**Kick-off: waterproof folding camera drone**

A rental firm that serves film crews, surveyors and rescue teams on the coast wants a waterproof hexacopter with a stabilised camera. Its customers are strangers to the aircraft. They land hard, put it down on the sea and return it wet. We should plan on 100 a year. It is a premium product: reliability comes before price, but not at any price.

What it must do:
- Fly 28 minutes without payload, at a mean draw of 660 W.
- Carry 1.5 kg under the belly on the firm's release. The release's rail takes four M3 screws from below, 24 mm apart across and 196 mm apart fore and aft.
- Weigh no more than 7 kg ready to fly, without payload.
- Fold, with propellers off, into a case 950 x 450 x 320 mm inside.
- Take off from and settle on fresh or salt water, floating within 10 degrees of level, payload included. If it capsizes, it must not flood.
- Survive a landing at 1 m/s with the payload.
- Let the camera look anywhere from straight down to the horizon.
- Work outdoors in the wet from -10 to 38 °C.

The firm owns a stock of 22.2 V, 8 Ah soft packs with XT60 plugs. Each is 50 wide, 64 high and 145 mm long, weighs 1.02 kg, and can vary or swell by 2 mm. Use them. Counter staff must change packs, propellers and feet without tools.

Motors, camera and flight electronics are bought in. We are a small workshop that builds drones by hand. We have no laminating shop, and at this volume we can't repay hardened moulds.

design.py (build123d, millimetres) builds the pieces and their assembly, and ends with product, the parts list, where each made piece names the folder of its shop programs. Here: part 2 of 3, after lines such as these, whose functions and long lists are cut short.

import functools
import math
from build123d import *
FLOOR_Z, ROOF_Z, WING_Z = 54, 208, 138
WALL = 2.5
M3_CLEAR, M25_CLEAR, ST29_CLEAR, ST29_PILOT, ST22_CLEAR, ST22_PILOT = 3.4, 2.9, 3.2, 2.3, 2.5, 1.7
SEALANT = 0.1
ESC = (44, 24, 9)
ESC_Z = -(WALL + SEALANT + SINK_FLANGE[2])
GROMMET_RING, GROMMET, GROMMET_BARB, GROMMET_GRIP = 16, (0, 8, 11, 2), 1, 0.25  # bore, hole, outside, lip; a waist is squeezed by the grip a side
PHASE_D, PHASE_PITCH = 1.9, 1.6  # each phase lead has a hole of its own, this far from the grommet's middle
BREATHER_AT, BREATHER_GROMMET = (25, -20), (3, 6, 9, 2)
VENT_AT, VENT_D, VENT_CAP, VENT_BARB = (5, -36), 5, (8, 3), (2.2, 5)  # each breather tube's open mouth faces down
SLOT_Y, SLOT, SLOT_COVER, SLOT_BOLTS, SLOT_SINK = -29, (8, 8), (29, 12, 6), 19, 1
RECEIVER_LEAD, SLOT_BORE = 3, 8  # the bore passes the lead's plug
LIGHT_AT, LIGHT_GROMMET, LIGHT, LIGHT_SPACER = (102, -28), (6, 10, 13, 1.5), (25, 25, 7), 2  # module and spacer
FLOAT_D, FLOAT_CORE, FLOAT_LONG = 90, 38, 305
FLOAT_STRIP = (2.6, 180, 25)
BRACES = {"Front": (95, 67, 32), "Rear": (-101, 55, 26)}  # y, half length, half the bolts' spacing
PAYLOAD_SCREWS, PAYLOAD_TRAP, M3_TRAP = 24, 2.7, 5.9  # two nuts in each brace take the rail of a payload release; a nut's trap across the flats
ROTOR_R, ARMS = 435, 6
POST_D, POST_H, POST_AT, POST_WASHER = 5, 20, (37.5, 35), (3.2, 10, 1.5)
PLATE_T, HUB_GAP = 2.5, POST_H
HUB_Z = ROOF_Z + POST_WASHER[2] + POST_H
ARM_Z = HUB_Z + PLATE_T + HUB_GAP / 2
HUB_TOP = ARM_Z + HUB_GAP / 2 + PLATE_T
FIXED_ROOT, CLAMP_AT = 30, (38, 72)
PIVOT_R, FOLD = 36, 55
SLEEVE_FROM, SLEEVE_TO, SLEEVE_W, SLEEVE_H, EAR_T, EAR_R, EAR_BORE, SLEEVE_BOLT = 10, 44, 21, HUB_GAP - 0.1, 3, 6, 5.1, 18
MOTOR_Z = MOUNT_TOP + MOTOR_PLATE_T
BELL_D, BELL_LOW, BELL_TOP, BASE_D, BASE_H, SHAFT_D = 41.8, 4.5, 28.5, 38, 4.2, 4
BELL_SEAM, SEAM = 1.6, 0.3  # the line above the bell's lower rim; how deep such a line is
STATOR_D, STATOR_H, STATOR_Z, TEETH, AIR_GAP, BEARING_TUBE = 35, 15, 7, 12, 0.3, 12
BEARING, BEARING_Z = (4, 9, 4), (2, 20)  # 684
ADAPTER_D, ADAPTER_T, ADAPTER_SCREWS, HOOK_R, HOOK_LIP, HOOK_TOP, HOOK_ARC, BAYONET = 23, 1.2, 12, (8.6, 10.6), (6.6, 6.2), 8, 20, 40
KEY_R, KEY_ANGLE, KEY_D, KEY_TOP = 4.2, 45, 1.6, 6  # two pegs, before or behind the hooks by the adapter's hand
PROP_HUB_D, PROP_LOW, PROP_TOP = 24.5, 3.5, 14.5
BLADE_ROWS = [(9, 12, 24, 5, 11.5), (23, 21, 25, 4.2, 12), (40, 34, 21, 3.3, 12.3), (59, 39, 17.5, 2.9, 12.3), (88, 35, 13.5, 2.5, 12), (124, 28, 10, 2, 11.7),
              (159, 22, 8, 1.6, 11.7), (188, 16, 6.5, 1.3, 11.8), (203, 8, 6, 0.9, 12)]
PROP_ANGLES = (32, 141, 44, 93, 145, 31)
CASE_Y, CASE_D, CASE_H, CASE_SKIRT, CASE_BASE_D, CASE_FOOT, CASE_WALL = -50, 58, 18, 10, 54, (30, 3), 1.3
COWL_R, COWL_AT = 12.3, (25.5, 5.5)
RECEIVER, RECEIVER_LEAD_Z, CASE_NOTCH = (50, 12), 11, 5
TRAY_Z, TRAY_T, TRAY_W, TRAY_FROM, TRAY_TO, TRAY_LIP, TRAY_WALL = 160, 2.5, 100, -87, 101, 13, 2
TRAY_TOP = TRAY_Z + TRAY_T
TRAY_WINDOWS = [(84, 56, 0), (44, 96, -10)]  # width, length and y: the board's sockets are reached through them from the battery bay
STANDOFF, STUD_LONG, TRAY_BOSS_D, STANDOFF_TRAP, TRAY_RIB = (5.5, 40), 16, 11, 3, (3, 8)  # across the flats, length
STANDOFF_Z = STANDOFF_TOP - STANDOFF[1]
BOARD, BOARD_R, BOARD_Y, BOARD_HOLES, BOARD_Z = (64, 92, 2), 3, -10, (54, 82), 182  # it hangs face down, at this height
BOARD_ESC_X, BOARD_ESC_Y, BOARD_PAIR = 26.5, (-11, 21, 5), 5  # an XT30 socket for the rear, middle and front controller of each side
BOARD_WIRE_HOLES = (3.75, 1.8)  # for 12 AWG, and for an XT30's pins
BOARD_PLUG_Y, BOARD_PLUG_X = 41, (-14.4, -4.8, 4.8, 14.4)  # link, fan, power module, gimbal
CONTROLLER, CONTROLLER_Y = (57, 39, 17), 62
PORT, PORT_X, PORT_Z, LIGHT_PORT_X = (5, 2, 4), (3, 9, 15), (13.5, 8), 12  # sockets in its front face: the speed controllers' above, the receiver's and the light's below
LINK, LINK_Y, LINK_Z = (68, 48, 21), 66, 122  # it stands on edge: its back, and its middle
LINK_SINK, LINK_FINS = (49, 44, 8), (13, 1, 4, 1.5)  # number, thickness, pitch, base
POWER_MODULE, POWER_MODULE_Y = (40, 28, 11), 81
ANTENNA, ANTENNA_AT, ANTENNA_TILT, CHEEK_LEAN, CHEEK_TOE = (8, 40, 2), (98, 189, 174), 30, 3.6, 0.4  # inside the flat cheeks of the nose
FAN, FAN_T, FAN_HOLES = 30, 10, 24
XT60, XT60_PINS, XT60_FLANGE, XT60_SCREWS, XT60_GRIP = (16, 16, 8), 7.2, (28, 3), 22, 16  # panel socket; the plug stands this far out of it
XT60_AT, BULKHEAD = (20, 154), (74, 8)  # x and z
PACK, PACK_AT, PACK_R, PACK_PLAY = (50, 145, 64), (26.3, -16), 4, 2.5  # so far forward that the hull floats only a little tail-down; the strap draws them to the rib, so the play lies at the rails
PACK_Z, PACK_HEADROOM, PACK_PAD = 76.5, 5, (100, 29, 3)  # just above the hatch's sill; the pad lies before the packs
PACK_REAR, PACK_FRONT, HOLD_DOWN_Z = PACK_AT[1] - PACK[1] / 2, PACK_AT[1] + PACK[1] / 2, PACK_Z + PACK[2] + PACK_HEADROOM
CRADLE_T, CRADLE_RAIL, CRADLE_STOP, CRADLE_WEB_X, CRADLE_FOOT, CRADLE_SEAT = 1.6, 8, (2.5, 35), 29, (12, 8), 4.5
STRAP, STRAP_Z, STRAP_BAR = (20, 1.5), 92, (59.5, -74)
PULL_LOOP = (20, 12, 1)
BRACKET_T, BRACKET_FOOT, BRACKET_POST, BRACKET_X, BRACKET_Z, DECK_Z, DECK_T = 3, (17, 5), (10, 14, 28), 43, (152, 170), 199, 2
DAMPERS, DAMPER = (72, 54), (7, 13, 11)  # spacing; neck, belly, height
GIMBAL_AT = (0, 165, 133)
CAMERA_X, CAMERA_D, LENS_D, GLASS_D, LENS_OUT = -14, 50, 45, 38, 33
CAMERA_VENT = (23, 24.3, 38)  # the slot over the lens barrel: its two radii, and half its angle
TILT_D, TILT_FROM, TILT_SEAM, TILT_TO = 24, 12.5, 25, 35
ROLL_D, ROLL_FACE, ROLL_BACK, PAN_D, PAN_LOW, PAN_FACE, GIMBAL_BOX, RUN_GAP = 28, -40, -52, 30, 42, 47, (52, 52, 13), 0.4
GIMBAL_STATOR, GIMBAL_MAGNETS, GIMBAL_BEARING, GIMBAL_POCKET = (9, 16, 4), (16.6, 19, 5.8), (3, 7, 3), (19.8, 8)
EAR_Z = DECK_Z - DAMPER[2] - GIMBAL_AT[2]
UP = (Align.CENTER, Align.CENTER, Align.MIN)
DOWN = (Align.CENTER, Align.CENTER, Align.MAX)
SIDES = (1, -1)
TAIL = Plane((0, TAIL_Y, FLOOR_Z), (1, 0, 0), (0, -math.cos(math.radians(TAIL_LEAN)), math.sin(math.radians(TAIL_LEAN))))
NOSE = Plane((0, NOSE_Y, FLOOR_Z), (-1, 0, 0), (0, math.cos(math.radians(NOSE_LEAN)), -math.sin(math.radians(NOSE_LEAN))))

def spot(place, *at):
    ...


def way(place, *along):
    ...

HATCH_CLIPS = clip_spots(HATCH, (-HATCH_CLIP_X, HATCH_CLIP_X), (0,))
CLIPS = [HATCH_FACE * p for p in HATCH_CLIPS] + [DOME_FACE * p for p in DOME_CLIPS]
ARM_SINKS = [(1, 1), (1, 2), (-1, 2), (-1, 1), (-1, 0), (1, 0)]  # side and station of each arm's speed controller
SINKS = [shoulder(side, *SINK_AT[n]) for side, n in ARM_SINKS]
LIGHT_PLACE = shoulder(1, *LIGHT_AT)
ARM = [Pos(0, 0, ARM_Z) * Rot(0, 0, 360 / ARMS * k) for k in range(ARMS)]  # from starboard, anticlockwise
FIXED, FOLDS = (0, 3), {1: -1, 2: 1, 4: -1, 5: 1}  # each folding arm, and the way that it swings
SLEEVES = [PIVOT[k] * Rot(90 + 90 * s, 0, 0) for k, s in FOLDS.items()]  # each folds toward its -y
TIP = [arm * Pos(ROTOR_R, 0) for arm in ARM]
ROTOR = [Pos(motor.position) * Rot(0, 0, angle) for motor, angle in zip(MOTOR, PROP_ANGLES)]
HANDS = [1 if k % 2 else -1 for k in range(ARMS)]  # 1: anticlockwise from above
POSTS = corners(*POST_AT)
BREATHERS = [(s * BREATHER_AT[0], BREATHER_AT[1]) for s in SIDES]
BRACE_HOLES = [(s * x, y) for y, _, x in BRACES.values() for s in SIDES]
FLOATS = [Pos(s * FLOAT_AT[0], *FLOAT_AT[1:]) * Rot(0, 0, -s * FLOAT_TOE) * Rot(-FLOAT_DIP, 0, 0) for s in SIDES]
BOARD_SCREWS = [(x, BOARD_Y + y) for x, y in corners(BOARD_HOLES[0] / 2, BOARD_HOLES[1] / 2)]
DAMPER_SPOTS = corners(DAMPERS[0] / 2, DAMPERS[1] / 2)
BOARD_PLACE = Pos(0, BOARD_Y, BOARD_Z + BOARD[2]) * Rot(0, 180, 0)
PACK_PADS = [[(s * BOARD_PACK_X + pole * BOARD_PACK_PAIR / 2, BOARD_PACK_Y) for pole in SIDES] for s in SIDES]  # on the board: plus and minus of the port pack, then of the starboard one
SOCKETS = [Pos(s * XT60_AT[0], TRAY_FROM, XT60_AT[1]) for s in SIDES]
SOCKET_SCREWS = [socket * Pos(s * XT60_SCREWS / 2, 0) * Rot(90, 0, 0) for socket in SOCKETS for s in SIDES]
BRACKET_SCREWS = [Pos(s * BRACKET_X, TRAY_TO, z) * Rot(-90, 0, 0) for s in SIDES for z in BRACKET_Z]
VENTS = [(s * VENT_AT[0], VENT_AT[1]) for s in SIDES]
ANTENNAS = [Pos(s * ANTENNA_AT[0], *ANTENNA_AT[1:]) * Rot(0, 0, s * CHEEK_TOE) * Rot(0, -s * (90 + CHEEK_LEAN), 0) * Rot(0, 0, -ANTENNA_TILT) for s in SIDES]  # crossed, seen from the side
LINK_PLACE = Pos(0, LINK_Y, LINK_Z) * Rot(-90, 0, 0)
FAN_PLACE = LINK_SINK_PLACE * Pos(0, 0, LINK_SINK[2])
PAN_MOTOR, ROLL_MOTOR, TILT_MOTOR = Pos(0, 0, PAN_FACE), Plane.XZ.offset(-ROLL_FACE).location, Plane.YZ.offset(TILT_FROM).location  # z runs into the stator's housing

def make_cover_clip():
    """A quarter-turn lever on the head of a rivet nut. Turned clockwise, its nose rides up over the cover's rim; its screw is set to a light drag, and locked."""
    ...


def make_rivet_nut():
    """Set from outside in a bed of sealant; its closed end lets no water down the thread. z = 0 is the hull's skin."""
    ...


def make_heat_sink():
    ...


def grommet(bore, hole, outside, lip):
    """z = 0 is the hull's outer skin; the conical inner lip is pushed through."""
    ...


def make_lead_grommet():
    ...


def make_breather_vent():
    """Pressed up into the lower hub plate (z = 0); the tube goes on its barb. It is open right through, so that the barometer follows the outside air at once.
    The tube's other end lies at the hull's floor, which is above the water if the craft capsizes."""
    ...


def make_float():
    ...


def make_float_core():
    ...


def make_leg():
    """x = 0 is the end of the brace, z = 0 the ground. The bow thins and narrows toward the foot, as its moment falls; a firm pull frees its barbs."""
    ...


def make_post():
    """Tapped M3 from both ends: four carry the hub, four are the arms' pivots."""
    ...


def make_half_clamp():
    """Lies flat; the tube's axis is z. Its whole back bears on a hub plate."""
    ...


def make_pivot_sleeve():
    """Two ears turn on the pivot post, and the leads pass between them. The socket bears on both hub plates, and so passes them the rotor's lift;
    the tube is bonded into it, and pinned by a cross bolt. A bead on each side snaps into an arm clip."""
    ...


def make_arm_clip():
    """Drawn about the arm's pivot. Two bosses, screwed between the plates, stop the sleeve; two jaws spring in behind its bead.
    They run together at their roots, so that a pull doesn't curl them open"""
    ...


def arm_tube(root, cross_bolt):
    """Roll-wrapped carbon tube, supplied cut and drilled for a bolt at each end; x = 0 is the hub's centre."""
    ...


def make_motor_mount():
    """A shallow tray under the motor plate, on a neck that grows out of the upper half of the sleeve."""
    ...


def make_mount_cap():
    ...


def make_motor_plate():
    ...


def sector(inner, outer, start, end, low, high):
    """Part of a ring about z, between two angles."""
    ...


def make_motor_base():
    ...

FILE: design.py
def make_motor_stator():
    """Twelve wound teeth"""
    with BuildPart() as stator:
        with BuildSketch(Plane.XY.offset(STATOR_Z)):
            Circle(STATOR_D / 2)
            Circle(BEARING_TUBE / 2, mode=Mode.SUBTRACT)
            with PolarLocations(STATOR_D / 2 - 3, TEETH, 180 / TEETH):
                Rectangle(8, 1.2, mode=Mode.SUBTRACT)
        extrude(amount=STATOR_H)
        with PolarLocations(STATOR_D / 2 - 4.5, TEETH):
            with Locations((0, 0, STATOR_Z + STATOR_H / 2)):
                Box(5.5, 4, STATOR_H + 4)
    return stator.part


def make_motor_bell():
    """The bell with its magnets and shaft."""
    rim, magnets, shaft, seat, seam = BELL_D / 2, STATOR_D / 2 + AIR_GAP, SHAFT_D / 2 - 0.02, BEARING_Z[1] + BEARING[2], BELL_LOW + BELL_SEAM
    vent = sector(ADAPTER_D / 2 + 1, BELL_D, -14, 14, BELL_TOP - 3.5, BELL_TOP + 1)
    with BuildPart() as bell:
        with BuildSketch(Plane.XZ):
            Polygon((0, 0.8), (2.8, 0.8), (2.8, BEARING_Z[0] - 0.05), (shaft, BEARING_Z[0] - 0.05), (shaft, seat + 0.05), (2.8, seat + 0.05), (2.8, BELL_TOP - 3),
                    (rim - 2.5, BELL_TOP - 3), (rim - 1.2, BELL_TOP - 4.5), (rim - 1.2, STATOR_Z + STATOR_H), (magnets, STATOR_Z + STATOR_H), (magnets, STATOR_Z),
                    (rim - 1.2, STATOR_Z), (rim - 1.2, BELL_LOW), (rim - 0.5, BELL_LOW), (rim, BELL_LOW + 0.5),
                    (rim, seam - SEAM), (rim - SEAM, seam), (rim, seam + SEAM), (rim, BELL_TOP - 3.5), (rim - 2.2, BELL_TOP), (shaft, BELL_TOP),
                    (shaft, BELL_TOP + 8.5), (shaft - 0.5, BELL_TOP + 9), (0, BELL_TOP + 9), align=None)
        revolve(axis=Axis.Z)
        with PolarLocations(0, 8):
            add(vent, mode=Mode.SUBTRACT)
        with Locations(*[(s * ADAPTER_SCREWS / 2, 0, BELL_TOP) for s in SIDES]):
            Cylinder(2.5 / 2, 3, align=DOWN, mode=Mode.SUBTRACT)
    return bell.part


def propeller_adapter(hand):
    """Screwed to the bell; its two hooks lock into the propeller's hub, and its pegs keep a propeller of the other hand from seating."""
    arc = (90 - HOOK_ARC / 2, 90 + HOOK_ARC / 2)
    post, lip = sector(*HOOK_R, *arc, 0, HOOK_TOP), sector(HOOK_LIP[0], HOOK_R[0], *arc, HOOK_LIP[1], HOOK_TOP)
    with BuildPart() as adapter:
        with BuildSketch():
            Circle(ADAPTER_D / 2)
            Circle(SHAFT_D / 2 + 0.05, mode=Mode.SUBTRACT)
            with GridLocations(ADAPTER_SCREWS, 0, 2, 1):
                Circle(M25_CLEAR / 2, mode=Mode.SUBTRACT)
        extrude(amount=ADAPTER_T)
        with PolarLocations(0, 2):
            add([post, lip])
        with PolarLocations(KEY_R, 2, 90 + hand * KEY_ANGLE):
            Cylinder(KEY_D / 2, KEY_TOP, align=UP)
    return adapter.part


def blade(hand):
    sections = []
    for radius, chord, angle, thick, high in BLADE_ROWS:
        place = Pos(radius, hand * (0.3 * chord + 1), high) * Rot(hand * angle, 0, 0)
        shape = [(0.03, 0.27), (0.12, 0.44), (0.3, 0.5), (0.6, 0.38), (1, 0.06)]  # along the chord, and half the thickness there
        upper, lower = ([spot(place, 0, -hand * u * chord, 0.14 * chord * u * (1 - u) + s * t * thick) for u, t in shape] for s in SIDES)
        sections.append(Wire([Edge.make_spline([*upper[::-1], place.position, *lower], parameters=list(range(11))), Edge.make_line(lower[-1], upper[-1])]))
    return Solid.make_loft(sections)


def propeller(hand):
    """16 x 5.4 inch, two blades. The motor's torque holds the hooks at the ends of the bayonet slots, behind a detent."""
    locked, entry = 90 + hand * (HOOK_ARC / 2 + 0.3), 90 - hand * (HOOK_ARC / 2 + BAYONET + 2)
    top, inner = HOOK_TOP + 0.05, HOOK_LIP[0] - 0.2
    slots = [sector(HOOK_R[0] - 0.2, HOOK_R[1] + 0.2, locked, entry, 0, top), sector(inner, HOOK_R[0], locked, entry, HOOK_LIP[1] - 0.05, top),
             sector(inner, HOOK_R[0], entry + hand * (HOOK_ARC + 4), entry, 0, top),
             sector(KEY_R - 1, KEY_R + 1, 90 + hand * (KEY_ANGLE + 14), 90 + hand * (KEY_ANGLE - BAYONET - 14), 0, KEY_TOP + 0.3)]
    wing = blade(hand)
    with BuildPart() as prop:
        with Locations((0, 0, PROP_LOW)):
            Cylinder(PROP_HUB_D / 2, PROP_TOP - PROP_LOW, align=UP)
        fillet(prop.edges().group_by(Axis.Z)[-1], 1.5)
        with PolarLocations(0, 2):
            add(wing)
            for slot in slots:
                add(slot, mode=Mode.SUBTRACT)
        with PolarLocations(HOOK_R[1] + 0.5, 2, 90 - hand * (HOOK_ARC / 2 + 4)):
            with Locations((0, 0, PROP_LOW)):
                Cylinder(0.85, top - PROP_LOW, align=UP)
        Cylinder(SHAFT_D / 2 + 0.05, 9.5, align=UP, mode=Mode.SUBTRACT)
    return prop.part


# ================================================================ satellite receiver's case
def make_receiver_base():
    with BuildPart() as base:
        Cylinder(CASE_FOOT[0] / 2, CASE_FOOT[1], align=UP)
        with Locations((0, 0, CASE_FOOT[1])):
            Cylinder(CASE_BASE_D / 2, CASE_H - CASE_WALL - CASE_FOOT[1], align=UP)
        chamfer(base.edges().group_by(Axis.Z)[-1], 0.4)
        with Locations((0, 0, CASE_FOOT[1] + CASE_WALL)):
            Cylinder(CASE_BASE_D / 2 - CASE_WALL - 0.2, CASE_H, align=UP, mode=Mode.SUBTRACT)
        with BuildSketch(Plane.XZ):
            add(lead_notch(CASE_NOTCH, CASE_H))
        extrude(amount=-CASE_D, mode=Mode.SUBTRACT)
    return base.part


def lead_notch(width, top):
    """A U round the receiver's lead."""
    with BuildSketch(mode=Mode.PRIVATE) as notch:
        with Locations((0, RECEIVER_LEAD_Z)):
            Circle(width / 2)
            Rectangle(width, top - RECEIVER_LEAD_Z, align=(Align.CENTER, Align.MIN))
    return notch.sketch


def make_case_grommet():
    """Fills the notch round the lead; the lid, bedded in sealant, squeezes it home."""
    wall = CASE_BASE_D / 2
    with BuildPart() as bung:
        with BuildSketch(Plane.XZ.offset(-wall)):
            add(lead_notch(CASE_NOTCH + 2 * GROMMET_GRIP, CASE_H - CASE_WALL + GROMMET_GRIP))
        extrude(amount=CASE_WALL + 0.4)
        with BuildSketch(Plane.XZ.offset(-wall)):
            add(lead_notch(CASE_NOTCH + 2, RECEIVER_LEAD_Z + 4))
        extrude(amount=-1)
        with Locations(Pos(0, wall, RECEIVER_LEAD_Z - 0.2) * Rot(80, 0, 0)):  # the lead is already turning down
            Hole(RECEIVER_LEAD / 2)
    return bung.part


def make_receiver_lid():
    """A cowl at its front turns the cable down into the hub."""
    with BuildPart() as lid:
        with Locations((0, 0, CASE_H)):
            Cylinder(CASE_D / 2, CASE_SKIRT, align=DOWN)
        chamfer(lid.edges().group_by(Axis.Z)[-1], 0.6)
        with Locations((0, *COWL_AT)):
            Sphere(COWL_R, rotation=(0, 0, -90))
            Sphere(COWL_R - CASE_WALL, rotation=(0, 0, -90), mode=Mode.SUBTRACT)
        with Locations((0, 0, CASE_H - CASE_WALL)):
            Cylinder(CASE_BASE_D / 2 + 0.2, 2 * CASE_H, align=DOWN, mode=Mode.SUBTRACT)
        split(bisect_by=Plane.XY.offset(CASE_FOOT[1]))
    return lid.part


# ================================================================ cradle, tray, bracket and board
def make_battery_cradle():
    """A deck at the height of the hatch's sill, on which the packs slide in between rails to a padded stop. Its four feet carry them straight into the braces,
    and trap the heads of the braces' bolts."""
    half, stop, rear = PACK_AT[0] + PACK[0] / 2 + PACK_PLAY, PACK_FRONT + PACK_PAD[2], PACK_REAR - 4
    front, floor, under, top = stop + CRADLE_STOP[0], FLOOR_Z + WALL, PACK_Z - CRADLE_T, STRAP_Z + STRAP[0] + 0.5
    (fore, _, _), (aft, _, _) = BRACES.values()
    foot, rail, high, tower = floor + CRADLE_FOOT[1], PACK_Z + CRADLE_RAIL, PACK_Z + CRADLE_STOP[1], STRAP_BAR[1] + PACK_R + STRAP[1] + 1
    bars = [(s * STRAP_BAR[0], STRAP_BAR[1]) for s in SIDES]
    with BuildPart() as cradle:
        with BuildSketch(Plane.XY.offset(under)):
            with Locations((0, rear)):
                Rectangle(2 * (half + CRADLE_T), front - rear, align=(Align.CENTER, Align.MIN))
            for x, width in ((14, 18), (41.5, 12)):
                with Locations((0, PACK_AT[1])):
                    with GridLocations(2 * x, PACK[1] / 2, 2, 2):
                        RectangleRounded(width, 60, 5, mode=Mode.SUBTRACT)
        extrude(amount=CRADLE_T)
        chamfer(cradle.edges().filter_by(Axis.X).group_by(Axis.Y)[0].sort_by(Axis.Z)[-1], 1)
        with BuildSketch(*[Plane.YZ.offset(s * CRADLE_WEB_X - CRADLE_T / 2) for s in SIDES]):  # two beams, just clear of the floor
            Polygon((aft, floor + 1), (fore, floor + 1), (fore, foot), (front, PACK_Z), (front, under), (rear, under), (aft, foot), align=None)
            with Locations((PACK_AT[1], (floor + under) / 2 + 1)):
                with GridLocations(24, 0, 6, 1):
                    Circle(5, mode=Mode.SUBTRACT)
        extrude(amount=CRADLE_T)
        with Locations(*[(0, y, under) for y in (PACK_REAR, PACK_AT[1], PACK_FRONT)]):
            Box(2 * half, CRADLE_T, CRADLE_RAIL - 2, align=DOWN)
        with BuildSketch(Plane.YZ.offset(half), Plane.YZ.offset(-half - CRADLE_T)):  # rails, which rise to the strap's bars and to the stop
            Polygon((rear, PACK_Z), (front, PACK_Z), (front, high), (stop, high), (stop - 28, rail), (tower + 26, rail), (tower + 8, top + 2), (tower, top + 2), (tower, rail),
                    (rear + CRADLE_RAIL, rail), align=None)
        extrude(amount=CRADLE_T)
        with BuildSketch(Plane.YZ):  # a rib between the packs
            Polygon((rear + 1, PACK_Z), (stop, PACK_Z), (stop, rail - 3), (rear + 12, rail - 3), align=None)
        extrude(amount=CRADLE_T / 2, both=True)
        with Locations((0, stop, PACK_Z)):
            Box(2 * half, *CRADLE_STOP, align=(Align.CENTER, Align.MIN, Align.MIN))
        with BuildSketch(Plane.XY.offset(under), Plane.XY.offset(top)):
            Polygon((half, tower + 8), (half, tower), (STRAP_BAR[0] - PACK_R, STRAP_BAR[1]), (STRAP_BAR[0] + PACK_R, STRAP_BAR[1]), (STRAP_BAR[0] + PACK_R, tower), (half + CRADLE_T, tower + 8), align=None)
            mirror(about=Plane.YZ)
        extrude(amount=2)
        with Locations(*[(x, y, under) for x, y in bars]):
            Cylinder(PACK_R, top + 2 - under, align=UP)
        with Locations(*[(x, y, floor) for x, y in BRACE_HOLES]):
            Cylinder(CRADLE_FOOT[0] / 2, CRADLE_FOOT[1], align=UP)
            Cylinder(M3_CLEAR / 2, CRADLE_FOOT[1], align=UP, mode=Mode.SUBTRACT)
        with BuildSketch(Plane.XY.offset(floor + CRADLE_SEAT)):
            with Locations(*BRACE_HOLES):
                RegularPolygon(M3_TRAP / 2, 6, major_radius=False)
        extrude(amount=CRADLE_FOOT[1], mode=Mode.SUBTRACT)
    return cradle.part


def make_battery_strap():
    """An eye round each bar of the cradle; drawn tight behind the packs, it presses them into the pad."""
    corner = (PACK_AT[0] + PACK[0] / 2 - PACK_R, PACK_REAR + PACK_R)
    with BuildPart() as strap:
        with BuildSketch(Plane.XY.offset(STRAP_Z)):
            for radius, mode in ((PACK_R + STRAP[1], Mode.ADD), (PACK_R, Mode.SUBTRACT)):
                with BuildSketch(mode=mode):
                    Polygon(corner, STRAP_BAR, *[(-x, y) for x, y in (STRAP_BAR, corner)], align=None)
                    offset(amount=radius)
            with Locations((0, STRAP_BAR[1])):
                Rectangle(2 * STRAP_BAR[0], STRAP[0], align=(Align.CENTER, Align.MIN), mode=Mode.SUBTRACT)
                with GridLocations(2 * STRAP_BAR[0], 0, 2, 1):
                    Circle(PACK_R + STRAP[1])
                    Circle(PACK_R, mode=Mode.SUBTRACT)
        extrude(amount=STRAP[0])
    return strap.part


def make_pull_loop():
    """Stuck to a pack's rear face, y = 0."""
    across, high, thick = PULL_LOOP
    with BuildPart() as loop:
        with BuildSketch():
            Rectangle(across + 16, thick, align=(Align.CENTER, Align.MAX))
            with Locations((0, -across / 2)):
                RectangleRounded(across, across, across / 3)
                RectangleRounded(across - 2 * thick, across - 2 * thick, across / 3 - thick, mode=Mode.SUBTRACT)
        extrude(amount=high)
    return loop.part


def make_tray():
    """Built up and wired on the bench with its four standoffs, then lifted under the roof and held by the posts' studs, from outside.
    Its lips carry the gimbal's overhang. Its bulkhead and the shoe behind the link's pocket hold the packs down."""
    cheek, back, shoe = LINK[0] / 2 + 0.3, LINK_Y - TRAY_WALL, PACK_FRONT - 12
    shelf, face, lip = LINK_Z - LINK[1] / 2 - TRAY_WALL, LINK_Y + LINK[2], TRAY_TOP + TRAY_LIP
    with BuildPart() as tray:
        with BuildSketch(Plane.XY.offset(TRAY_Z)):
            with Locations((0, TRAY_FROM)):
                Rectangle(TRAY_W, TRAY_TO - TRAY_FROM, align=(Align.CENTER, Align.MIN))
            for width, length, y in TRAY_WINDOWS:
                with Locations((0, y)):
                    RectangleRounded(width, length, 4, mode=Mode.SUBTRACT)
            with Locations(*[(s * 41.5, y) for s in SIDES for y in (-62, 66)]):  # the front ones pass the flight controller's leads
                SlotOverall(32, 8, rotation=90, mode=Mode.SUBTRACT)
            with Locations((0, CONTROLLER_Y - 6)):
                SlotOverall(40, 16, mode=Mode.SUBTRACT)
        extrude(amount=TRAY_T)
        with BuildSketch(Plane.YZ.offset(TRAY_W / 2 - TRAY_WALL), Plane.YZ.offset(-TRAY_W / 2)):
            Polygon((TRAY_FROM, TRAY_TOP), (TRAY_TO, TRAY_TOP), (TRAY_TO, lip), (-POST_AT[1] - 10, lip), (TRAY_FROM, TRAY_TOP + 3), align=None)
        extrude(amount=TRAY_WALL)
        with Locations((0, TRAY_TO, TRAY_Z)):
            Box(TRAY_W, *TRAY_RIB, align=(Align.CENTER, Align.MAX, Align.MAX))
        with Locations(*[(s * BRACKET_X, TRAY_TO, lip) for s in SIDES]):
            Box(BRACKET_POST[0], BRACKET_POST[1], BRACKET_POST[2], align=(Align.CENTER, Align.MAX, Align.MAX))
        with Locations(*[(x, y, TRAY_TOP) for x, y in POSTS]):
            Cylinder(TRAY_BOSS_D / 2, STANDOFF_Z + STANDOFF_TRAP - TRAY_TOP, align=UP)
            Hole(M3_CLEAR / 2)
        with BuildSketch(Plane.XY.offset(STANDOFF_Z)):  # the standoffs can't turn
            with Locations(*POSTS):
                RegularPolygon(M3_TRAP / 2, 6, major_radius=False)
        extrude(amount=STANDOFF_TRAP, mode=Mode.SUBTRACT)
        with Locations(*[(x, y, BOARD_Z) for x, y in BOARD_SCREWS]):
            Cylinder(3.3, BOARD_Z - TRAY_Z, align=DOWN)
            Cylinder(ST29_PILOT / 2, 10, align=DOWN, mode=Mode.SUBTRACT)
        with BuildSketch(Plane.YZ):  # the bulkhead, with a lead-in for the packs
            Polygon((TRAY_FROM, TRAY_Z), (TRAY_FROM, HOLD_DOWN_Z + 2), (TRAY_FROM + 2, HOLD_DOWN_Z), (TRAY_FROM + BULKHEAD[1], HOLD_DOWN_Z), (TRAY_FROM + BULKHEAD[1], TRAY_Z), align=None)
        extrude(amount=BULKHEAD[0] / 2, both=True)
        with Locations(*SOCKETS):
            Box(XT60[0] + 0.6, 2 * XT60[1], XT60[2] + 0.6, mode=Mode.SUBTRACT)
        with BuildSketch(Plane.YZ.offset(cheek), Plane.YZ.offset(-cheek - TRAY_WALL)):  # the link's pocket: two cheeks, a back and a shelf
            Polygon((shoe - 4, TRAY_Z), (shoe - 4, HOLD_DOWN_Z + 3), (shoe, HOLD_DOWN_Z), (back, HOLD_DOWN_Z), (back, shelf), (face, shelf), (face, TRAY_Z), align=None)
            with Locations((LINK_Y + LINK[2] / 2, LINK_Z), (LINK_Y + LINK[2] / 2, TRAY_Z - 7)):
                RectangleRounded(13, 10, 3, mode=Mode.SUBTRACT)
        extrude(amount=TRAY_WALL)
        with BuildSketch(Plane.YZ):
            low = HOLD_DOWN_Z + TRAY_WALL
            Polygon((shoe - 4, low + 3), (shoe - 4, HOLD_DOWN_Z + 3), (shoe, HOLD_DOWN_Z), (back, HOLD_DOWN_Z), (back, shelf), (face, shelf), (face, shelf + TRAY_WALL), (LINK_Y, shelf + TRAY_WALL),
                    (LINK_Y, low), (shoe, low), align=None)
        extrude(amount=cheek, both=True)
        with BuildSketch(Plane(LINK_PLACE)):
            RectangleRounded(LINK[0] - 14, LINK[1] - 20, 5)
        extrude(amount=-TRAY_WALL, mode=Mode.SUBTRACT)
        for screws, pilot, deep in ((SOCKET_SCREWS, ST22_PILOT, BULKHEAD[1]), (BRACKET_SCREWS, ST29_PILOT, BRACKET_POST[1])):
            with Locations(*screws):
                Cylinder(pilot / 2, deep, align=DOWN, mode=Mode.SUBTRACT)
    return tray.part


def make_gimbal_bracket():
    """Its foot slides in between the tray's two posts, and its ears are screwed to them through the nose opening. The gimbal hangs from its ribbed deck."""
    front, back = GIMBAL_AT[1] + DAMPERS[1] / 2, GIMBAL_AT[1] - DAMPERS[1] / 2
    half, pad, ear, web = 22, DAMPERS[0] / 2 + 8, BRACKET_X + BRACKET_POST[0] / 2, TRAY_TO + BRACKET_T
    with BuildPart() as bracket:
        with Locations((0, TRAY_TO, TRAY_TOP)):
            Box(2 * BRACKET_X - BRACKET_POST[0] - 0.6, *BRACKET_FOOT, align=(Align.CENTER, Align.MAX, Align.MIN))
        chamfer(bracket.edges().filter_by(Axis.Z).group_by(Axis.Y)[0], 3)
        with BuildSketch(Plane.XZ.offset(-TRAY_TO)):
            edge = [(half, DECK_Z), (half, BRACKET_Z[1] + 12), (ear, BRACKET_Z[1] + 5), (ear, BRACKET_Z[0] - 5), (ear - BRACKET_POST[0], BRACKET_Z[0] - 5), (half, TRAY_Z - 2)]
            Polygon(*edge[::-1], *[(-x, z) for x, z in edge], align=None)
            with Locations((0, (TRAY_TOP + BRACKET_FOOT[1] + DECK_Z) / 2 - 1)):
                RectangleRounded(2 * half - 10, 22, 5, mode=Mode.SUBTRACT)
        extrude(amount=-BRACKET_T)
        with BuildSketch(Plane.XY.offset(DECK_Z)) as deck:
            edge = [(half, TRAY_TO), (half + 4, back - 18), (pad, back - 8), (pad, front + 8)]
            Polygon(*edge, *[(-x, y) for x, y in edge[::-1]], align=None)
            fillet(deck.vertices().group_by(Axis.Y)[-1], 7)
            with Locations((0, GIMBAL_AT[1])):
                RectangleRounded(30, 50, 6, mode=Mode.SUBTRACT)
                with Locations(*DAMPER_SPOTS):
                    Circle(DAMPER[0] / 2, mode=Mode.SUBTRACT)
        extrude(amount=DECK_T)
        with BuildSketch(Plane.YZ.offset(half - 2.5), Plane.YZ.offset(-half)):
            Polygon((TRAY_TO - 14, TRAY_TOP), (web, TRAY_TOP), (web, DECK_Z - 18), (back - 10, DECK_Z), (front + 4, DECK_Z),
                    (front + 4, DECK_Z + DECK_T + 1), (back, DECK_Z + DECK_T + 5), (TRAY_TO, DECK_Z + DECK_T + 3), align=None)
        extrude(amount=2.5)
        with Locations(*BRACKET_SCREWS):
            Cylinder(ST29_CLEAR / 2, BRACKET_T, align=UP, mode=Mode.SUBTRACT)
    return bracket.part


def make_power_board():
    with BuildPart() as board:
        with BuildSketch():
            RectangleRounded(*BOARD[:2], BOARD_R)
            with GridLocations(*BOARD_HOLES, 2, 2):
                Circle(ST29_CLEAR / 2, mode=Mode.SUBTRACT)
            with Locations(*PACK_PADS[0], *PACK_PADS[1]):
                Circle(BOARD_WIRE_HOLES[0] / 2, mode=Mode.SUBTRACT)
            with Locations(*[(0, y) for y in BOARD_ESC_Y]):
                with GridLocations(2 * BOARD_ESC_X, BOARD_PAIR, 2, 2):
                    Circle(BOARD_WIRE_HOLES[1] / 2, mode=Mode.SUBTRACT)
        extrude(amount=BOARD[2])
    return board.part


# ================================================================ gimbal, camera and other units (bought)
def motor_pocket():
    """The room of a gimbal motor in its housing, round the tube that carries stator and bearings."""
    with BuildPart(mode=Mode.PRIVATE) as pocket:
        with BuildSketch():
            Circle(GIMBAL_POCKET[0] / 2)
            Circle(GIMBAL_STATOR[0] / 2, mode=Mode.SUBTRACT)
            Circle(GIMBAL_BEARING[1] / 2)
        extrude(amount=GIMBAL_POCKET[1])
    return pocket.part


def motor_shaft():
    with BuildPart(mode=Mode.PRIVATE) as shaft:
        with Locations((0, 0, -RUN_GAP)):
            Cylinder(GIMBAL_BEARING[0] / 2 - 0.02, GIMBAL_POCKET[1], align=UP)
    return shaft.part


def make_gimbal_stator():
    """Nine wound teeth"""
    bore, outside, high = GIMBAL_STATOR
    with BuildPart() as stator:
        with BuildSketch():
            Circle(outside / 2)
            Circle(bore / 2, mode=Mode.SUBTRACT)
            with PolarLocations(outside / 2, 9):
                Rectangle(5, 0.8, mode=Mode.SUBTRACT)
        extrude(amount=high)
    return stator.part


def make_gimbal_base():
    """Control box with the pan motor's housing and four ears for the dampers."""
    pocket = motor_pocket()
    with BuildPart() as base:
        with BuildSketch(Plane.XY.offset(EAR_Z - DECK_T)):
            RectangleRounded(*GIMBAL_BOX[:2], 8)
            for x, y in DAMPER_SPOTS:
                SlotCenterPoint((0.7 * x, 0.7 * y), (x, y), DAMPER[1])
            with Locations(*DAMPER_SPOTS):
                Circle(DAMPER[0] / 2, mode=Mode.SUBTRACT)
        extrude(amount=DECK_T)
        with BuildSketch(Plane.XY.offset(EAR_Z - 6)):
            RectangleRounded(*GIMBAL_BOX[:2], 8)
        extrude(amount=GIMBAL_BOX[2])
        with Locations(PAN_MOTOR):
            Cylinder(PAN_D / 2, EAR_Z - PAN_FACE, align=UP)
            add(pocket, mode=Mode.SUBTRACT)
    return base.part


def make_gimbal_pan_yoke():
    """From the pan motor's rotor back and down to the roll motor's stator."""
    top, pocket, shaft = PAN_FACE - RUN_GAP, motor_pocket(), motor_shaft()
    with BuildPart() as yoke:
        with BuildSketch(Plane.YZ) as arm:
            Polygon((0, PAN_LOW), (0, top), (ROLL_BACK, top), (ROLL_BACK, 0), (ROLL_BACK + 8, 0), (ROLL_BACK + 8, PAN_LOW), align=None)
            fillet(arm.vertices().sort_by_distance((ROLL_BACK, top))[0], 26)
            fillet(arm.vertices().sort_by_distance((ROLL_BACK + 8, PAN_LOW))[0], 18)
        extrude(amount=8, both=True)
        with Locations((0, 0, PAN_LOW)):
            Cylinder(PAN_D / 2, top - PAN_LOW, align=UP)
        with Locations(PAN_MOTOR):
            add(shaft)
        with Locations(ROLL_MOTOR):
            Cylinder(ROLL_D / 2, ROLL_FACE - ROLL_BACK, align=UP)
            add(pocket, mode=Mode.SUBTRACT)
    return yoke.part


def make_gimbal_roll_yoke():
    """From the roll motor's rotor round the camera's starboard side to the tilt motor's stator."""
    face, pocket, shaft = ROLL_FACE + RUN_GAP, motor_pocket(), motor_shaft()
    with BuildPart() as yoke:
        with BuildSketch() as arm:
            Polygon((0, face), (TILT_TO - 2, face), (TILT_TO - 2, 0), (TILT_TO - 9, 0), (TILT_TO - 9, face + 7), (0, face + 7), align=None)
            fillet(arm.vertices().sort_by_distance((TILT_TO - 2, face))[0], 20)
            fillet(arm.vertices().sort_by_distance((TILT_TO - 9, face + 7))[0], 13)
        extrude(amount=7, both=True)
        with Locations(Plane.XZ.offset(-face)):
            Cylinder(ROLL_D / 2, 7.5, align=DOWN)
        with Locations(ROLL_MOTOR):
            add(shaft)
        with BuildSketch():
            Polygon((TILT_FROM, 0), (TILT_TO, 0), (TILT_TO, TILT_D / 2 - 2.5), (TILT_TO - 2.5, TILT_D / 2),
                    (TILT_SEAM + SEAM, TILT_D / 2), (TILT_SEAM, TILT_D / 2 - SEAM), (TILT_SEAM - SEAM, TILT_D / 2),
                    (TILT_FROM + 7, TILT_D / 2), (TILT_FROM + 7, TILT_D / 2 - 0.6), (TILT_FROM, TILT_D / 2 - 0.6), align=None)
        revolve(axis=Axis.X)
        with Locations(TILT_MOTOR):
            add(pocket, mode=Mode.SUBTRACT)
    return yoke.part


def make_camera():
    """A ball with a short lens barrel, on the tilt motor's rotor."""
    shaft, vent = motor_shaft(), sector(*CAMERA_VENT[:2], 90 - CAMERA_VENT[2], 90 + CAMERA_VENT[2], 0, 8)
    with BuildPart() as camera:
        with BuildSketch() as section:
            with Locations((CAMERA_X, 0)):
                Circle(CAMERA_D / 2)
                Polygon((0, 0), (CAMERA_D / 2, 0), (CAMERA_D / 2, LENS_OUT - 16), (LENS_D / 2, LENS_OUT - 12), (LENS_D / 2, LENS_OUT - 1), (LENS_D / 2 - 1, LENS_OUT),
                        (GLASS_D / 2, LENS_OUT), (GLASS_D / 2, LENS_OUT - 4), (0, LENS_OUT - 4), align=None)
            split(bisect_by=Plane.YZ.offset(CAMERA_X))
        revolve(axis=Axis((CAMERA_X, 0, 0), (0, 1, 0)))
        with Locations(Pos(CAMERA_X, LENS_OUT - 11) * Rot(90, 0, 0)):
            add(vent, mode=Mode.SUBTRACT)
        with Locations(Plane.YZ):
            Cylinder(TILT_D / 2 + 1.5, TILT_FROM - RUN_GAP, align=UP)
        with Locations(TILT_MOTOR):
            add(shaft)
    return camera.part

def make_damper():
    neck, belly, high = DAMPER[0] / 2, DAMPER[1] / 2, DAMPER[2] / 2
    with BuildPart() as damper:
        with BuildSketch(Plane.XZ):
            with BuildLine():
                ends = [(neck + 1.5, high), (neck, high), (neck, high + DECK_T), (neck + 1.7, high + DECK_T), (neck + 1, high + DECK_T + 1.5), (2, high + DECK_T + 1.5)]
                Polyline(*ends, *[(x, -z) for x, z in ends[::-1]])
                ThreePointArc((neck + 1.5, -high), (belly, 0), (neck + 1.5, high))
            make_face()
        revolve(axis=Axis.Z)
    return damper.part


def make_fan():
    with BuildPart() as fan:
        with BuildSketch():
            RectangleRounded(FAN, FAN, 2.5)
            Circle(FAN / 2 - 1.5, mode=Mode.SUBTRACT)
            with GridLocations(FAN_HOLES, FAN_HOLES, 2, 2):
                Circle(ST29_CLEAR / 2, mode=Mode.SUBTRACT)
        extrude(amount=FAN_T)
        Box(FAN - 1, 2, 1.2, align=UP)
        Box(2, FAN - 1, 1.2, align=UP)
        Cylinder(7, FAN_T - 1, align=UP)
        with PolarLocations(9.5, 7):
            with Locations(Pos(0, 0, FAN_T / 2 + 0.3) * Rot(40, 0, 0)):
                Box(6.5, 7, 0.7)
    return fan.part


def block(length, width, height, radius):
    """A cased unit that stands on z = 0."""
    with BuildPart() as case:
        with BuildSketch():
            RectangleRounded(length, width, radius)
        extrude(amount=height)
        chamfer(case.edges().group_by(Axis.Z)[-1], min(radius / 3, height / 5))
    return case.part


def make_flight_controller():
    """Its sockets face the nose opening."""
    case = block(*CONTROLLER, 4)
    ports = [(s * x, PORT_Z[0]) for s in SIDES for x in PORT_X] + [(x, PORT_Z[1]) for x in (0, LIGHT_PORT_X)]
    with BuildPart() as controller:
        add(case)
        with Locations(*[(x, CONTROLLER[1] / 2, z) for x, z in ports]):
            Box(*PORT, align=(Align.CENTER, Align.MIN, Align.CENTER))
            Box(PORT[0] - 1, PORT[1], PORT[2] - 0.8, align=(Align.CENTER, Align.MIN, Align.CENTER), mode=Mode.SUBTRACT)
    return controller.part


def make_link_sink():
    """The fan blows into its upright fins, and is screwed to four bosses among them."""
    fins, thick, pitch, base = LINK_FINS
    with BuildPart() as sink:
        Box(*LINK_SINK[:2], base, align=UP)
        with GridLocations(pitch, 0, fins, 1):
            Box(thick, *LINK_SINK[1:], align=UP)
        with GridLocations(FAN_HOLES, FAN_HOLES, 2, 2):
            Cylinder(2.5, LINK_SINK[2], align=UP)
            Hole(ST29_PILOT / 2)
    return sink.part


def make_battery_socket():
    """XT60 for a panel, its mouth toward -y and the back of its flange at y = 0. Two cut corners key it: minus lies on their side, +x."""
    with BuildPart() as socket:
        with BuildSketch(Plane.XZ):
            SlotOverall(XT60_FLANGE[0], XT60[2])
            with GridLocations(XT60_SCREWS, 0, 2, 1):
                Circle(ST22_CLEAR / 2, mode=Mode.SUBTRACT)
        extrude(amount=XT60_FLANGE[1])
        Box(XT60[0], XT60[1] - XT60_FLANGE[1], XT60[2], align=(Align.CENTER, Align.MIN, Align.CENTER))
        with BuildSketch(Plane.XZ.offset(XT60_FLANGE[1])):
            add(xt60_key(0))
        extrude(amount=-7, mode=Mode.SUBTRACT)
    return socket.part


def xt60_key(grip):
    with BuildSketch(mode=Mode.PRIVATE) as key:
        Rectangle(XT60[0] - 2 + 2 * grip, XT60[2] - 2 + 2 * grip)
        chamfer(key.vertices().group_by(Axis.X)[-1], 1.8)
    return key.sketch


def make_battery_plug():
    """With a sheath to pinch; y = 0 is the socket's mouth."""
    with BuildPart() as plug:
        Box(XT60[0], XT60_GRIP, XT60[2], align=(Align.CENTER, Align.MAX, Align.CENTER))
        with BuildSketch(Plane.XZ):
            add(xt60_key(0.02))
        extrude(amount=-6.8)
    return plug.part


# ================================================================ standard parts
HEADS = {("ISO4762", 2.5): (4.5, 2.5), ("ISO4762", 3): (5.5, 3), ("ISO7380", 2.5): (4.7, 1.4), ("ISO7380", 3): (5.7, 1.65), ("ISO10642", 3): (6.72, 1.86),
         ("TAPPING", 2.2): (4.2, 1.8), ("TAPPING", 2.9): (5.5, 2.4)}


def screw(kind, d, length):
    across, high = HEADS[kind, d]
    r, head = d / 2, across / 2
    tip = [(0, -length), (0.2 * r, -length), (r, 0.8 * d - length)] if kind == "TAPPING" else [(0, -length), (0.77 * r, -length), (r, 0.12 * d - length)]
    top = {"ISO4762": [(r, 0), (head, 0), (head, 0.9 * high), (0.9 * head, high), (0, high)], "ISO10642": [(r, -high), (head, 0), (0, 0)]}
    domed = [(r, 0), (head, 0), (head, 0.25 * high), (0.85 * head, 0.65 * high), (0.55 * head, high), (0, high)]
    with BuildPart() as bolt:
        with BuildSketch(Plane.XZ):
            Polygon(*tip, *top.get(kind, domed), align=None)
        revolve(axis=Axis.Z)
        with BuildSketch(Plane.XY.offset(0 if kind == "ISO10642" else high)):
            if kind == "TAPPING":
                Rectangle(0.9 * d, 0.25 * d)
                Rectangle(0.25 * d, 0.9 * d)
            else:
                RegularPolygon(0.4 * d if kind == "ISO4762" else 0.32 * d, 6, major_radius=False)
        extrude(amount=-0.55 * high, mode=Mode.SUBTRACT)
    return bolt.part


def set_screw(d, length):
    with BuildPart() as stud:
        Cylinder(d / 2, length, align=DOWN)
        chamfer(stud.edges().group_by(Axis.Z)[0], 0.12 * d)
        with BuildSketch():
            RegularPolygon(d / 4, 6, major_radius=False)
        extrude(amount=-0.6 * d, mode=Mode.SUBTRACT)
    return stud.part


def nut(d, flats, high, collar=0):
    with BuildPart() as ring:
        with BuildSketch():
            RegularPolygon(flats / 2, 6, major_radius=False)
        extrude(amount=high)
        if collar:
            Cylinder(flats / 2 - 0.2, collar, align=UP)
        Cylinder(d / 2, high + collar, align=UP, mode=Mode.SUBTRACT)
    return ring.part


def hex_bolt(d, flats, high, length):
    with BuildPart() as bolt:
        Cylinder(d / 2, length, align=DOWN)
        chamfer(bolt.edges().group_by(Axis.Z)[0], 0.12 * d)
        with BuildSketch():
            RegularPolygon(flats / 2, 6, major_radius=False)
        extrude(amount=high)
    return bolt.part


def washer(bore, outside, high):
    with BuildPart() as ring:
        Cylinder(outside / 2, high, align=UP)
        if bore:
            Cylinder(bore / 2, high, align=UP, mode=Mode.SUBTRACT)
    return ring.part


# ================================================================ harness
def cable(d, colour, *route):
    """A lead by way of corners, each rounded to three and a half diameters. A corner is a point on the frame, or (body, point)."""
    stops = [stop if isinstance(stop[0], str) else ("frame", stop) for stop in map(tuple, route)]
    points = [Vector(at) for _, at in stops]
    legs = [b - a for a, b in zip(points, points[1:])]
    wants = [0, *(3.5 * d * math.tan(math.radians(a.get_angle(b)) / 2) for a, b in zip(legs, legs[1:])), 0]
    room = [min(1, 0.97 * leg.length / (a + b)) if a + b else 1 for leg, a, b in zip(legs, wants, wants[1:])]
    through = [(stops[0][0], points[0], legs[0])]
    for k in range(1, len(points) - 1):
        far = wants[k] * min(room[k - 1], room[k])
        through += [(stops[k][0], points[k] + leg.normalized() * (s * far), leg) for s, leg in ((-1, legs[k - 1]), (1, legs[k]))[:2 if far > 0.5 else 1]]
    through.append((stops[-1][0], points[-1], legs[-1]))
    return {"d": d, "finish": colour, "through": [[body, listed(at), listed(along.normalized())] for body, at, along in through]}


def listed(vector):
    return [round(v, 4) for v in vector]


def off_controller(k, along, height):
    """A lead leaves the upper side of arm k's speed controller, so far forward of its middle, and follows the shoulder up to that height."""
    start, climb = spot(SINKS[k], ARM_SINKS[k][0] * along, ESC[1] / 2, ESC_Z - ESC[2] / 2), way(SINKS[k], 0, 1, 0)
    return [start, start + climb * max((height - start.Z) / climb.Z, 4)]


def arm_body(k):
    return f"arm {k + 1}" if k in FOLDS else "frame"


def phase_lead(k, phase):
    """From the speed controller up through a grommet, past the pivot, along the tube and round the mount's neck to the motor."""
    side, station = ARM_SINKS[k]
    inside, body = ROOF_Z - 16, arm_body(k)
    radial, lateral, _ = spot(Rot(0, 0, 180 - 120 * phase), PHASE_PITCH, 0)
    root_y, root_z = 3.7 * FOLDS.get(k, 1), (2.7, -2.7, -4.6)[phase]
    tip_y, tip_z, loop_x = ((-3.2, -4.3, -27.6), (4, -4.3, -24.6), (2.3, -5.5, -26.1))[phase]
    below = [(side * 25, 50, inside)] if station == 2 else []
    riser = [spot(ARM[k], GROMMET_RING + radial, lateral, z - ARM_Z) for z in (inside, ROOF_Z + 6)]
    root = [spot(ARM[k], GROMMET_RING + radial, root_y, root_z), spot(ARM[k], PIVOT_R - 4, root_y, root_z)]
    arm = [spot(ARM[k], x, root_y, root_z) for x in (PIVOT_R + SLEEVE_FROM + 2, 100)]
    tip = [spot(TIP[k], *at) for at in ((-120, tip_y, tip_z), (loop_x, tip_y, tip_z), (loop_x, 18, -8), (loop_x, 18, MOTOR_Z + 2.8), (-13, loop_x + 26.5, MOTOR_Z + 2.8))]
    return cable(PHASE_D, "black rubber", *off_controller(k, (16, -8, -8)[station] + 2.3 * (phase - 1), inside), *below, *riser, *root, *[(body, at) for at in arm + tip])


def to_port(x, z, high):
    """Forward over the flight controller at that height, and back into a socket of its front face."""
    face = CONTROLLER_Y + CONTROLLER[1] / 2
    turn = face + PORT[1] + (high - TRAY_TOP - z) / 2
    return [(x, turn, high), (x, turn, TRAY_TOP + z), (x, face, TRAY_TOP + z)]


def controller_leads(k):
    """Supply from under the tray up into an XT30 of the board, and the signal from the flight controller."""
    side, station = ARM_SINKS[k]
    leads, low, high, end = [], TRAY_Z - 7, BOARD_Z + 6.5, side * (-1 if station == 2 else 1)
    for pole, colour in zip(SIDES, ("red rubber", "black rubber")):
        pad = (side * BOARD_ESC_X, BOARD_Y + BOARD_ESC_Y[station] + pole * BOARD_PAIR / 2)
        out = [spot(SINKS[k], end * (ESC[0] / 2 + far), 4 - 3 * pole * end * side, ESC_Z - ESC[2] / 2) for far in (0, 12 + BOARD_PAIR / 2 * pole * end * side)]
        leads.append(cable(2.4, colour, *out, (side * 58, out[1].Y, low), (*pad, low), (*pad, BOARD_Z)))
    rise = off_controller(k, (10, 6, 10)[station], high)
    x = side * PORT_X[station]
    return leads + [cable(1.4, "grey rubber", *rise, (x, rise[1].Y, high), *to_port(x, PORT_Z[0], high))]


def pack_leads(side):
    """Both sockets lie the same way up, so red is to port of black on each."""
    leads, z, mouth = [], XT60_AT[1], TRAY_FROM - XT60_FLANGE[1]
    for pole, colour, pad in zip((-1, 1), ("red rubber", "black rubber"), PACK_PADS[side > 0]):
        x, at_pack, turn, low = side * XT60_AT[0] + pole * XT60_PINS / 2, side * PACK_AT[0] + pole * XT60_PINS / 2, mouth - XT60_GRIP - 14, z - 29
        pad = spot(BOARD_PLACE, *pad, BOARD[2])
        leads += [cable(4, colour, (at_pack, PACK_REAR, low), (at_pack, turn, low), (x, turn, z), (x, mouth - XT60_GRIP, z)),
                  cable(4, colour, (x, mouth + XT60[1], z), (x, mouth + XT60[1] + 4, z), (pad.X, pad.Y, z), pad)]
    return leads


def unit_leads():
    """Two supply leads from each of the board's plugs, and the data cables."""
    plug_y, link_top, link_face, module_z = BOARD_Y + BOARD_PLUG_Y, LINK_Z + LINK[1] / 2, LINK_Y + LINK[2], TRAY_Z - POWER_MODULE[2] / 2
    box_y, box_z, fan_y, port_z, port_x = GIMBAL_AT[1] - GIMBAL_BOX[1] / 2, GIMBAL_AT[2] + EAR_Z + 2, spot(FAN_PLACE, 0, 0, FAN_T / 2).Y, TRAY_TOP + CONTROLLER[2] / 2, CONTROLLER[0] / 2
    leads, over = [], BOARD_Z + 3
    for gap, colour in ((1.2, "red rubber"), (-1.2, "black rubber")):
        link, fan, module, gimbal = (gap - x for x in BOARD_PLUG_X)
        for x, rest in ((link, [(link, plug_y, module_z), (24 + gap, 60, module_z), (24 + gap, LINK_Y + 8, module_z), (24 + gap, LINK_Y + 8, link_top)]),
                        (fan, [(fan, plug_y, module_z), (fan, LINK_Y, link_top + 2.2), (fan, fan_y - 3, link_top + 2.2), (fan, fan_y - 3, LINK_Z + FAN / 2)]),
                        (module, [(module, plug_y, module_z), (module, POWER_MODULE_Y - POWER_MODULE[1] / 2, module_z)]),
                        (gimbal, [(gimbal, plug_y, TRAY_TOP + 5), (gimbal, plug_y + 9, TRAY_TOP + 5), (gimbal, plug_y + 9, over), (gap - 25, 60, over), (gap - 25, TRAY_TO + 8, over),
                                  (gimbal, box_y - 10, box_z), (gimbal, box_y, box_z)])):
            leads.append(cable(1.2, colour, (x, plug_y, BOARD_Z), *rest))
    mast, turn, crown = HUB_TOP + RECEIVER_LEAD_Z, CASE_Y + 34.5, ARM_Z + 7.5
    lamp = [spot(LIGHT_PLACE, 0, 0, -WALL - SEALANT - LIGHT_SPACER - LIGHT[2] - far) for far in (0, 8)]
    return leads + [
        cable(RECEIVER_LEAD, "black rubber", (0, CASE_Y + RECEIVER[0] / 2, mast), (0, turn, mast), (0, turn, ARM_Z), (0, SLOT_Y, ROOF_Z + 15), (0, SLOT_Y, ROOF_Z - 13), *to_port(0, PORT_Z[1], ROOF_Z - 13)),
        cable(1.6, "grey rubber", (port_x, 77, port_z), (41.5, 77, port_z), (41.5, 77, module_z), (29, 77, module_z), (29, 77, link_top)),
        cable(2, "grey rubber", (-port_x, 77, port_z), (-41.5, 77, port_z), (-41.5, 77, module_z), (-POWER_MODULE[0] / 2, 77, module_z)),
        cable(2, "grey rubber", (29, link_face, link_top - 8), (29, TRAY_TO + 8, link_top - 8), (29, TRAY_TO + 8, box_z - 5), (12, box_y - 10, box_z - 5), (12, box_y, box_z - 5)),
        cable(2, "grey rubber", *lamp, (68, -38, 146), (54, -38, 166), (54, -16, 184), (44, 8, ROOF_Z - 11), (LIGHT_PORT_X, 44, ROOF_Z - 11), (LIGHT_PORT_X, 60, ROOF_Z - 18), *to_port(LIGHT_PORT_X, PORT_Z[1], ROOF_Z - 18)),
        *[cable(1.2, "grey rubber", (s * 29, link_face, LINK_Z + 4), (s * 29, link_face + 8, LINK_Z + 4), (s * 88, 120, ANTENNA_AT[2] - 20),
                *[spot(place, 0, -ANTENNA[1] / 2 - far, ANTENNA[2] / 2 + far / 2) for far in (8, 0)]) for s, place in zip(SIDES, ANTENNAS)],
        *[cable(3, "clear", (*vent, HUB_Z + PLATE_T + VENT_BARB[1]), (*vent, crown), (0.7 * x, 0.55 * y, crown), (0.7 * x, 0.55 * y, HUB_Z - 3), (x, y, ROOF_Z + 7), (x, y, ROOF_Z - 12),
                (math.copysign(57, x), y + 7, TRAY_Z + 22), (math.copysign(57, x), y + 7, FLOOR_Z + 10)) for vent, (x, y) in zip(VENTS, BREATHERS)],  # the barometer's breather tubes
    ]


# ================================================================ order of assembly
def copies(piece, *numbers):
    """Names of copies, counted from 0."""
    return [f"{piece}-{n + 1}" for n in numbers]


def put(names, along=(0, 0, 1), travel=40):
    return {"put": names, "from": listed(along), "travel": travel}


def put_inside(names, at, *first):
    """It comes in at the nose opening, runs down the middle of the hull, and ends with the moves given (from its place outward)."""
    at = sum(map(Vector, first), Vector(at))
    return {"put": names, "path": [*map(listed, first), listed((-at.X, 0, 128 - at.Z)), listed((0, 340 - at.Y, 0))]}


def tube_of(k):
    return f"Fixed arm tube-{FIXED.index(k) + 1}" if k in FIXED else f"Folding arm tube-{list(FOLDS).index(k) + 1}"


def propeller_of(k):
    return f"Propeller {'CCW' if HANDS[k] > 0 else 'CW'}-{k // 2 + 1}"


def adapter_of(k):
    return f"Propeller adapter {'CCW' if HANDS[k] > 0 else 'CW'}-{k // 2 + 1}"


def four(k):
    return range(4 * k, 4 * k + 4)


def hull_steps():
    down, steps = (0, 0, -1), [{"put": ["Hull-1"]}]
    steps += [put(copies("Clip nut", *range(len(HATCH_CLIPS))), TAIL.z_dir), put(copies("Clip nut", *range(len(HATCH_CLIPS), len(CLIPS))), NOSE.z_dir), put(copies("Slot nut", 0, 1))]
    for k in sorted(range(ARMS), key=lambda k: -ARM_SINKS[k][1]):
        steps += [{"group": f"controller {k + 1}", "steps": [{"put": copies("Heat sink", k)}, put(copies("Speed controller", k), way(SINKS[k], 0, 0, -1), 20)]},
                  put_inside([f"@controller {k + 1}"], SINKS[k].position, way(SINKS[k], 0, 0, -17), (-ARM_SINKS[k][0] * 45, 0, -4))]
    steps += [put(["Light grommet-1"], way(LIGHT_PLACE, 0, 0, 1), 30),
              {"group": "light", "steps": [{"put": ["Light spacer-1"]}, put(["Status light-1"], way(LIGHT_PLACE, 0, 0, -1), 20)]},
              put_inside(["@light"], LIGHT_PLACE.position, way(LIGHT_PLACE, 0, 0, -4), (-50, 0, -10)),
              *[put_inside(copies("Link antenna", n), place.position, way(place, 0, 0, 40)) for n, place in enumerate(ANTENNAS)],
              put(copies("Lead grommet", *range(ARMS)) + copies("Breather grommet", 0, 1)), put(["Slot cover-1"]), put(copies("Slot bolt", 0, 1)),
              put(["Hatch gasket-1"], TAIL.z_dir), put(["Dome gasket-1"], NOSE.z_dir),
              {"group": "cradle", "steps": [{"put": ["Battery cradle-1"]}, put(copies("Brace bolt", *range(4))), put(["Battery pad-1"])]},
              {"put": ["@cradle"], "path": [[0, 0, 42], [0, 360, 0]]}]
    for n, brace in enumerate(BRACES):
        steps += [{"group": f"{brace} brace", "steps": [{"put": [f"{brace} brace-1"]}, put(copies("Payload nut", 2 * n, 2 * n + 1))]}, put([f"@{brace} brace"], down)]
    return steps + [put(copies("Brace nut", *range(4)), down), put(copies("Leg", 0, 2), (1, 0, 0), 90), put(copies("Leg", 1, 3), (-1, 0, 0), 90)]


def tray_steps():
    """The tray goes in at the nose, and its studs are driven from above. Then the XT30s are plugged through the hatch and the small leads through the nose, before the gimbal goes on."""
    down, fore, aft = (0, 0, -1), (0, 1, 0), (0, -1, 0)
    gimbal = ["Gimbal base-1", "Gimbal pan yoke-1", "Gimbal roll yoke-1", "Camera-1", "Camera lens-1", *copies("Gimbal stator", 0, 1, 2), *copies("Gimbal rotor", 0, 1, 2),
              *copies("Gimbal bearing", *range(6))]
    return [{"group": "tray", "steps": [{"put": ["Tray-1"]}, put(copies("Standoff", *range(4))), put(copies("Tray screw", *range(4)), down), put(copies("Post washer", *range(4))),
                                        put(["Power board-1"], travel=60), put(copies("Board screw", *range(4)), travel=60), put(["Flight controller-1"], travel=60),
                                        {"put": ["Power module-1"], "path": [[0, 0, -12], [0, 50, 0]]}, put(["Video link-1"], fore), put(["Link sink-1"], fore), put(["Fan-1"], fore),
                                        put(copies("Fan screw", *range(4)), fore), put(copies("Battery socket", 0, 1), aft), put(copies("Socket screw", *range(4)), aft),
                                        put(copies("Battery felt", 0, 1), down)]},
            {"put": ["@tray"], "path": [[0, 0, -8], [0, 110, 0], [0, 0, -18], [0, 260, 0]]},
            put(copies("Post stud", *range(4))), put(copies("Post washer", *range(4, 8))), put(copies("Post", *range(4))),
            {"group": "gimbal", "steps": [{"put": ["Gimbal bracket-1"]}, put(copies("Damper", *range(4)), down), put(gimbal, down, 60)]},
            {"put": ["@gimbal"], "path": [[0, 25, 0], [0, 0, -26], [0, 180, 0]]}, put(copies("Bracket screw", *range(4)), fore, 160)]


def frame_steps():
    down, steps = (0, 0, -1), []
    for n, k in enumerate(FOLDS):
        beside = way(SLEEVES[n], 0, 1, 0)
        steps.append({"group": f"folding arm {k + 1}", "steps": [{"put": copies("Pivot sleeve", n)}, put([tube_of(k)], way(ARM[k], 1, 0, 0)), put(copies("Sleeve bolt", n), -beside),
                                                                 put(copies("Sleeve nut", n), beside)]})
    steps.append({"group": "hub", "steps": [
        {"put": ["Lower hub plate-1"]}, put(copies("Pivot post", *range(4))), put(copies("Pivot screw", *range(4, 8)), down), put(copies("Arm clip", *range(8))),
        put(copies("Arm clip screw", *range(16, 32)), down), *[put([f"@folding arm {k + 1}"]) for k in FOLDS],
        put(copies("Breather vent", 0, 1), down), put(copies("Half clamp", *range(4, 8))), put(copies("Fixed arm tube", 0, 1)), put(copies("Half clamp", *range(4))),
        put(["Upper hub plate-1"]), put(copies("Clamp bolt", *range(10))), put(copies("Clamp nut", *range(10)), down),
        put(copies("Pivot screw", *range(4)) + copies("Arm clip screw", *range(16)))]})
    steps += [put(["@hub"]), put(copies("Post screw", *range(4))), put(["Receiver base-1"]), put(["Satellite receiver-1"]), put(["Case grommet-1"]), put(["Receiver lid-1"]),
              {"put": ["Slot grommet-1"], "path": [[0, 0, 7], [0, -80, 0]]}]
    every = range(ARMS)
    for k in every:
        motor = copies("Motor base", k) + copies("Motor stator", k) + copies("Motor bearing", 2 * k, 2 * k + 1) + copies("Motor rotor", k)
        steps.append({"group": f"motor {k + 1}", "steps": [{"put": copies("Motor plate", k)}, put(motor), put(copies("Motor screw", *four(k)), down),
                                                           put([adapter_of(k)]), put(copies("Adapter screw", 2 * k, 2 * k + 1))]})
    return steps + [put(copies("Motor mount", *every)), put(copies("Mount cap", *every), down), put(copies("Mount bolt", *every)), put(copies("Mount nut", *every), down),
                    put(copies("Mount screw", *range(4 * ARMS))), *[put([f"@motor {k + 1}"]) for k in every], put(copies("Plate screw", *range(4 * ARMS)))]


def last_steps():
    steps = []
    for n in (0, 1):
        steps += [{"group": f"pack {n + 1}", "steps": [{"put": copies("Battery", n)}, put(copies("Pull loop", n), (0, -1, 0))]}, put([f"@pack {n + 1}"], (0, -1, 0), 220)]
    steps += [{"put": ["Battery strap-1"], "in_place": "threaded"}, {"put": copies("Battery plug", 0, 1), "path": [[0, -10, 0], [0, 0, -8], [0, -60, 0]]}]
    for cover, face, clips in (("Hatch-1", TAIL, range(len(HATCH_CLIPS))), ("Dome-1", NOSE, range(len(HATCH_CLIPS), len(CLIPS)))):
        steps += [put(names, face.z_dir, 60) for names in ([cover], copies("Cover clip", *clips), copies("Clip screw", *clips))]
    for n, s in enumerate(SIDES):
        steps += [put(copies("Float strip", n), (s, 0, 0), 90), {"group": f"float {n + 1}", "steps": [{"put": copies("Float", n)}, put(copies("Float core", n), way(FLOATS[n], 0, 1, 0), FLOAT_LONG + 10)]},
                  put([f"@float {n + 1}"], (s, 0, -0.1), 120)]
    return steps + [{**put([propeller_of(k)]), "turn": {"at": listed(ROTOR[k].position), "axis": [0, 0, 1], "angle": HANDS[k] * BAYONET}} for k in range(ARMS)]


def in_line(k):
    """The turn that lays propeller k along its arm, for folding."""
    return round((360 / ARMS * k - PROP_ANGLES[k] + 90) % 180 - 90)


if __name__ == "__main__":
    post, half_clamp, arm_clip, sleeve, cover_clip = make_post(), make_half_clamp(), make_arm_clip(), make_pivot_sleeve(), make_cover_clip()
    sink, leg, foam_tube, foam_core, damper = make_heat_sink(), make_leg(), make_float(), make_float_core(), make_damper()
    mount, cap, motor_plate = make_motor_mount(), make_mount_cap(), make_motor_plate()
    motor_base, stator, bell, bearing = make_motor_base(), make_motor_stator(), make_motor_bell(), washer(*BEARING)
    gimbal_stator, gimbal_rotor, gimbal_bearing = make_gimbal_stator(), washer(*GIMBAL_MAGNETS), washer(*GIMBAL_BEARING)
    ccw_prop, cw_prop, ccw_adapter, cw_adapter = propeller(1), propeller(-1), propeller_adapter(1), propeller_adapter(-1)
    fixed_tube, folding_tube = arm_tube(FIXED_ROOT, Pos(CLAMP_AT[0], 0)), arm_tube(PIVOT_R + SLEEVE_FROM, Pos(PIVOT_R + SLEEVE_BOLT, 0) * Rot(90, 0, 0))
    esc, pack, antenna, strip = block(*ESC, 2), block(*PACK, PACK_R), block(*ANTENNA, 1), block(FLOAT_STRIP[2], FLOAT_STRIP[1], FLOAT_STRIP[0], 1)
    lead_grommet, breather_grommet, socket, plug = make_lead_grommet(), grommet(*BREATHER_GROMMET), make_battery_socket(), make_battery_plug()
    post_washer, rivet_nut, vent, pull_loop = washer(*POST_WASHER), make_rivet_nut(), make_breather_vent(), make_pull_loop()
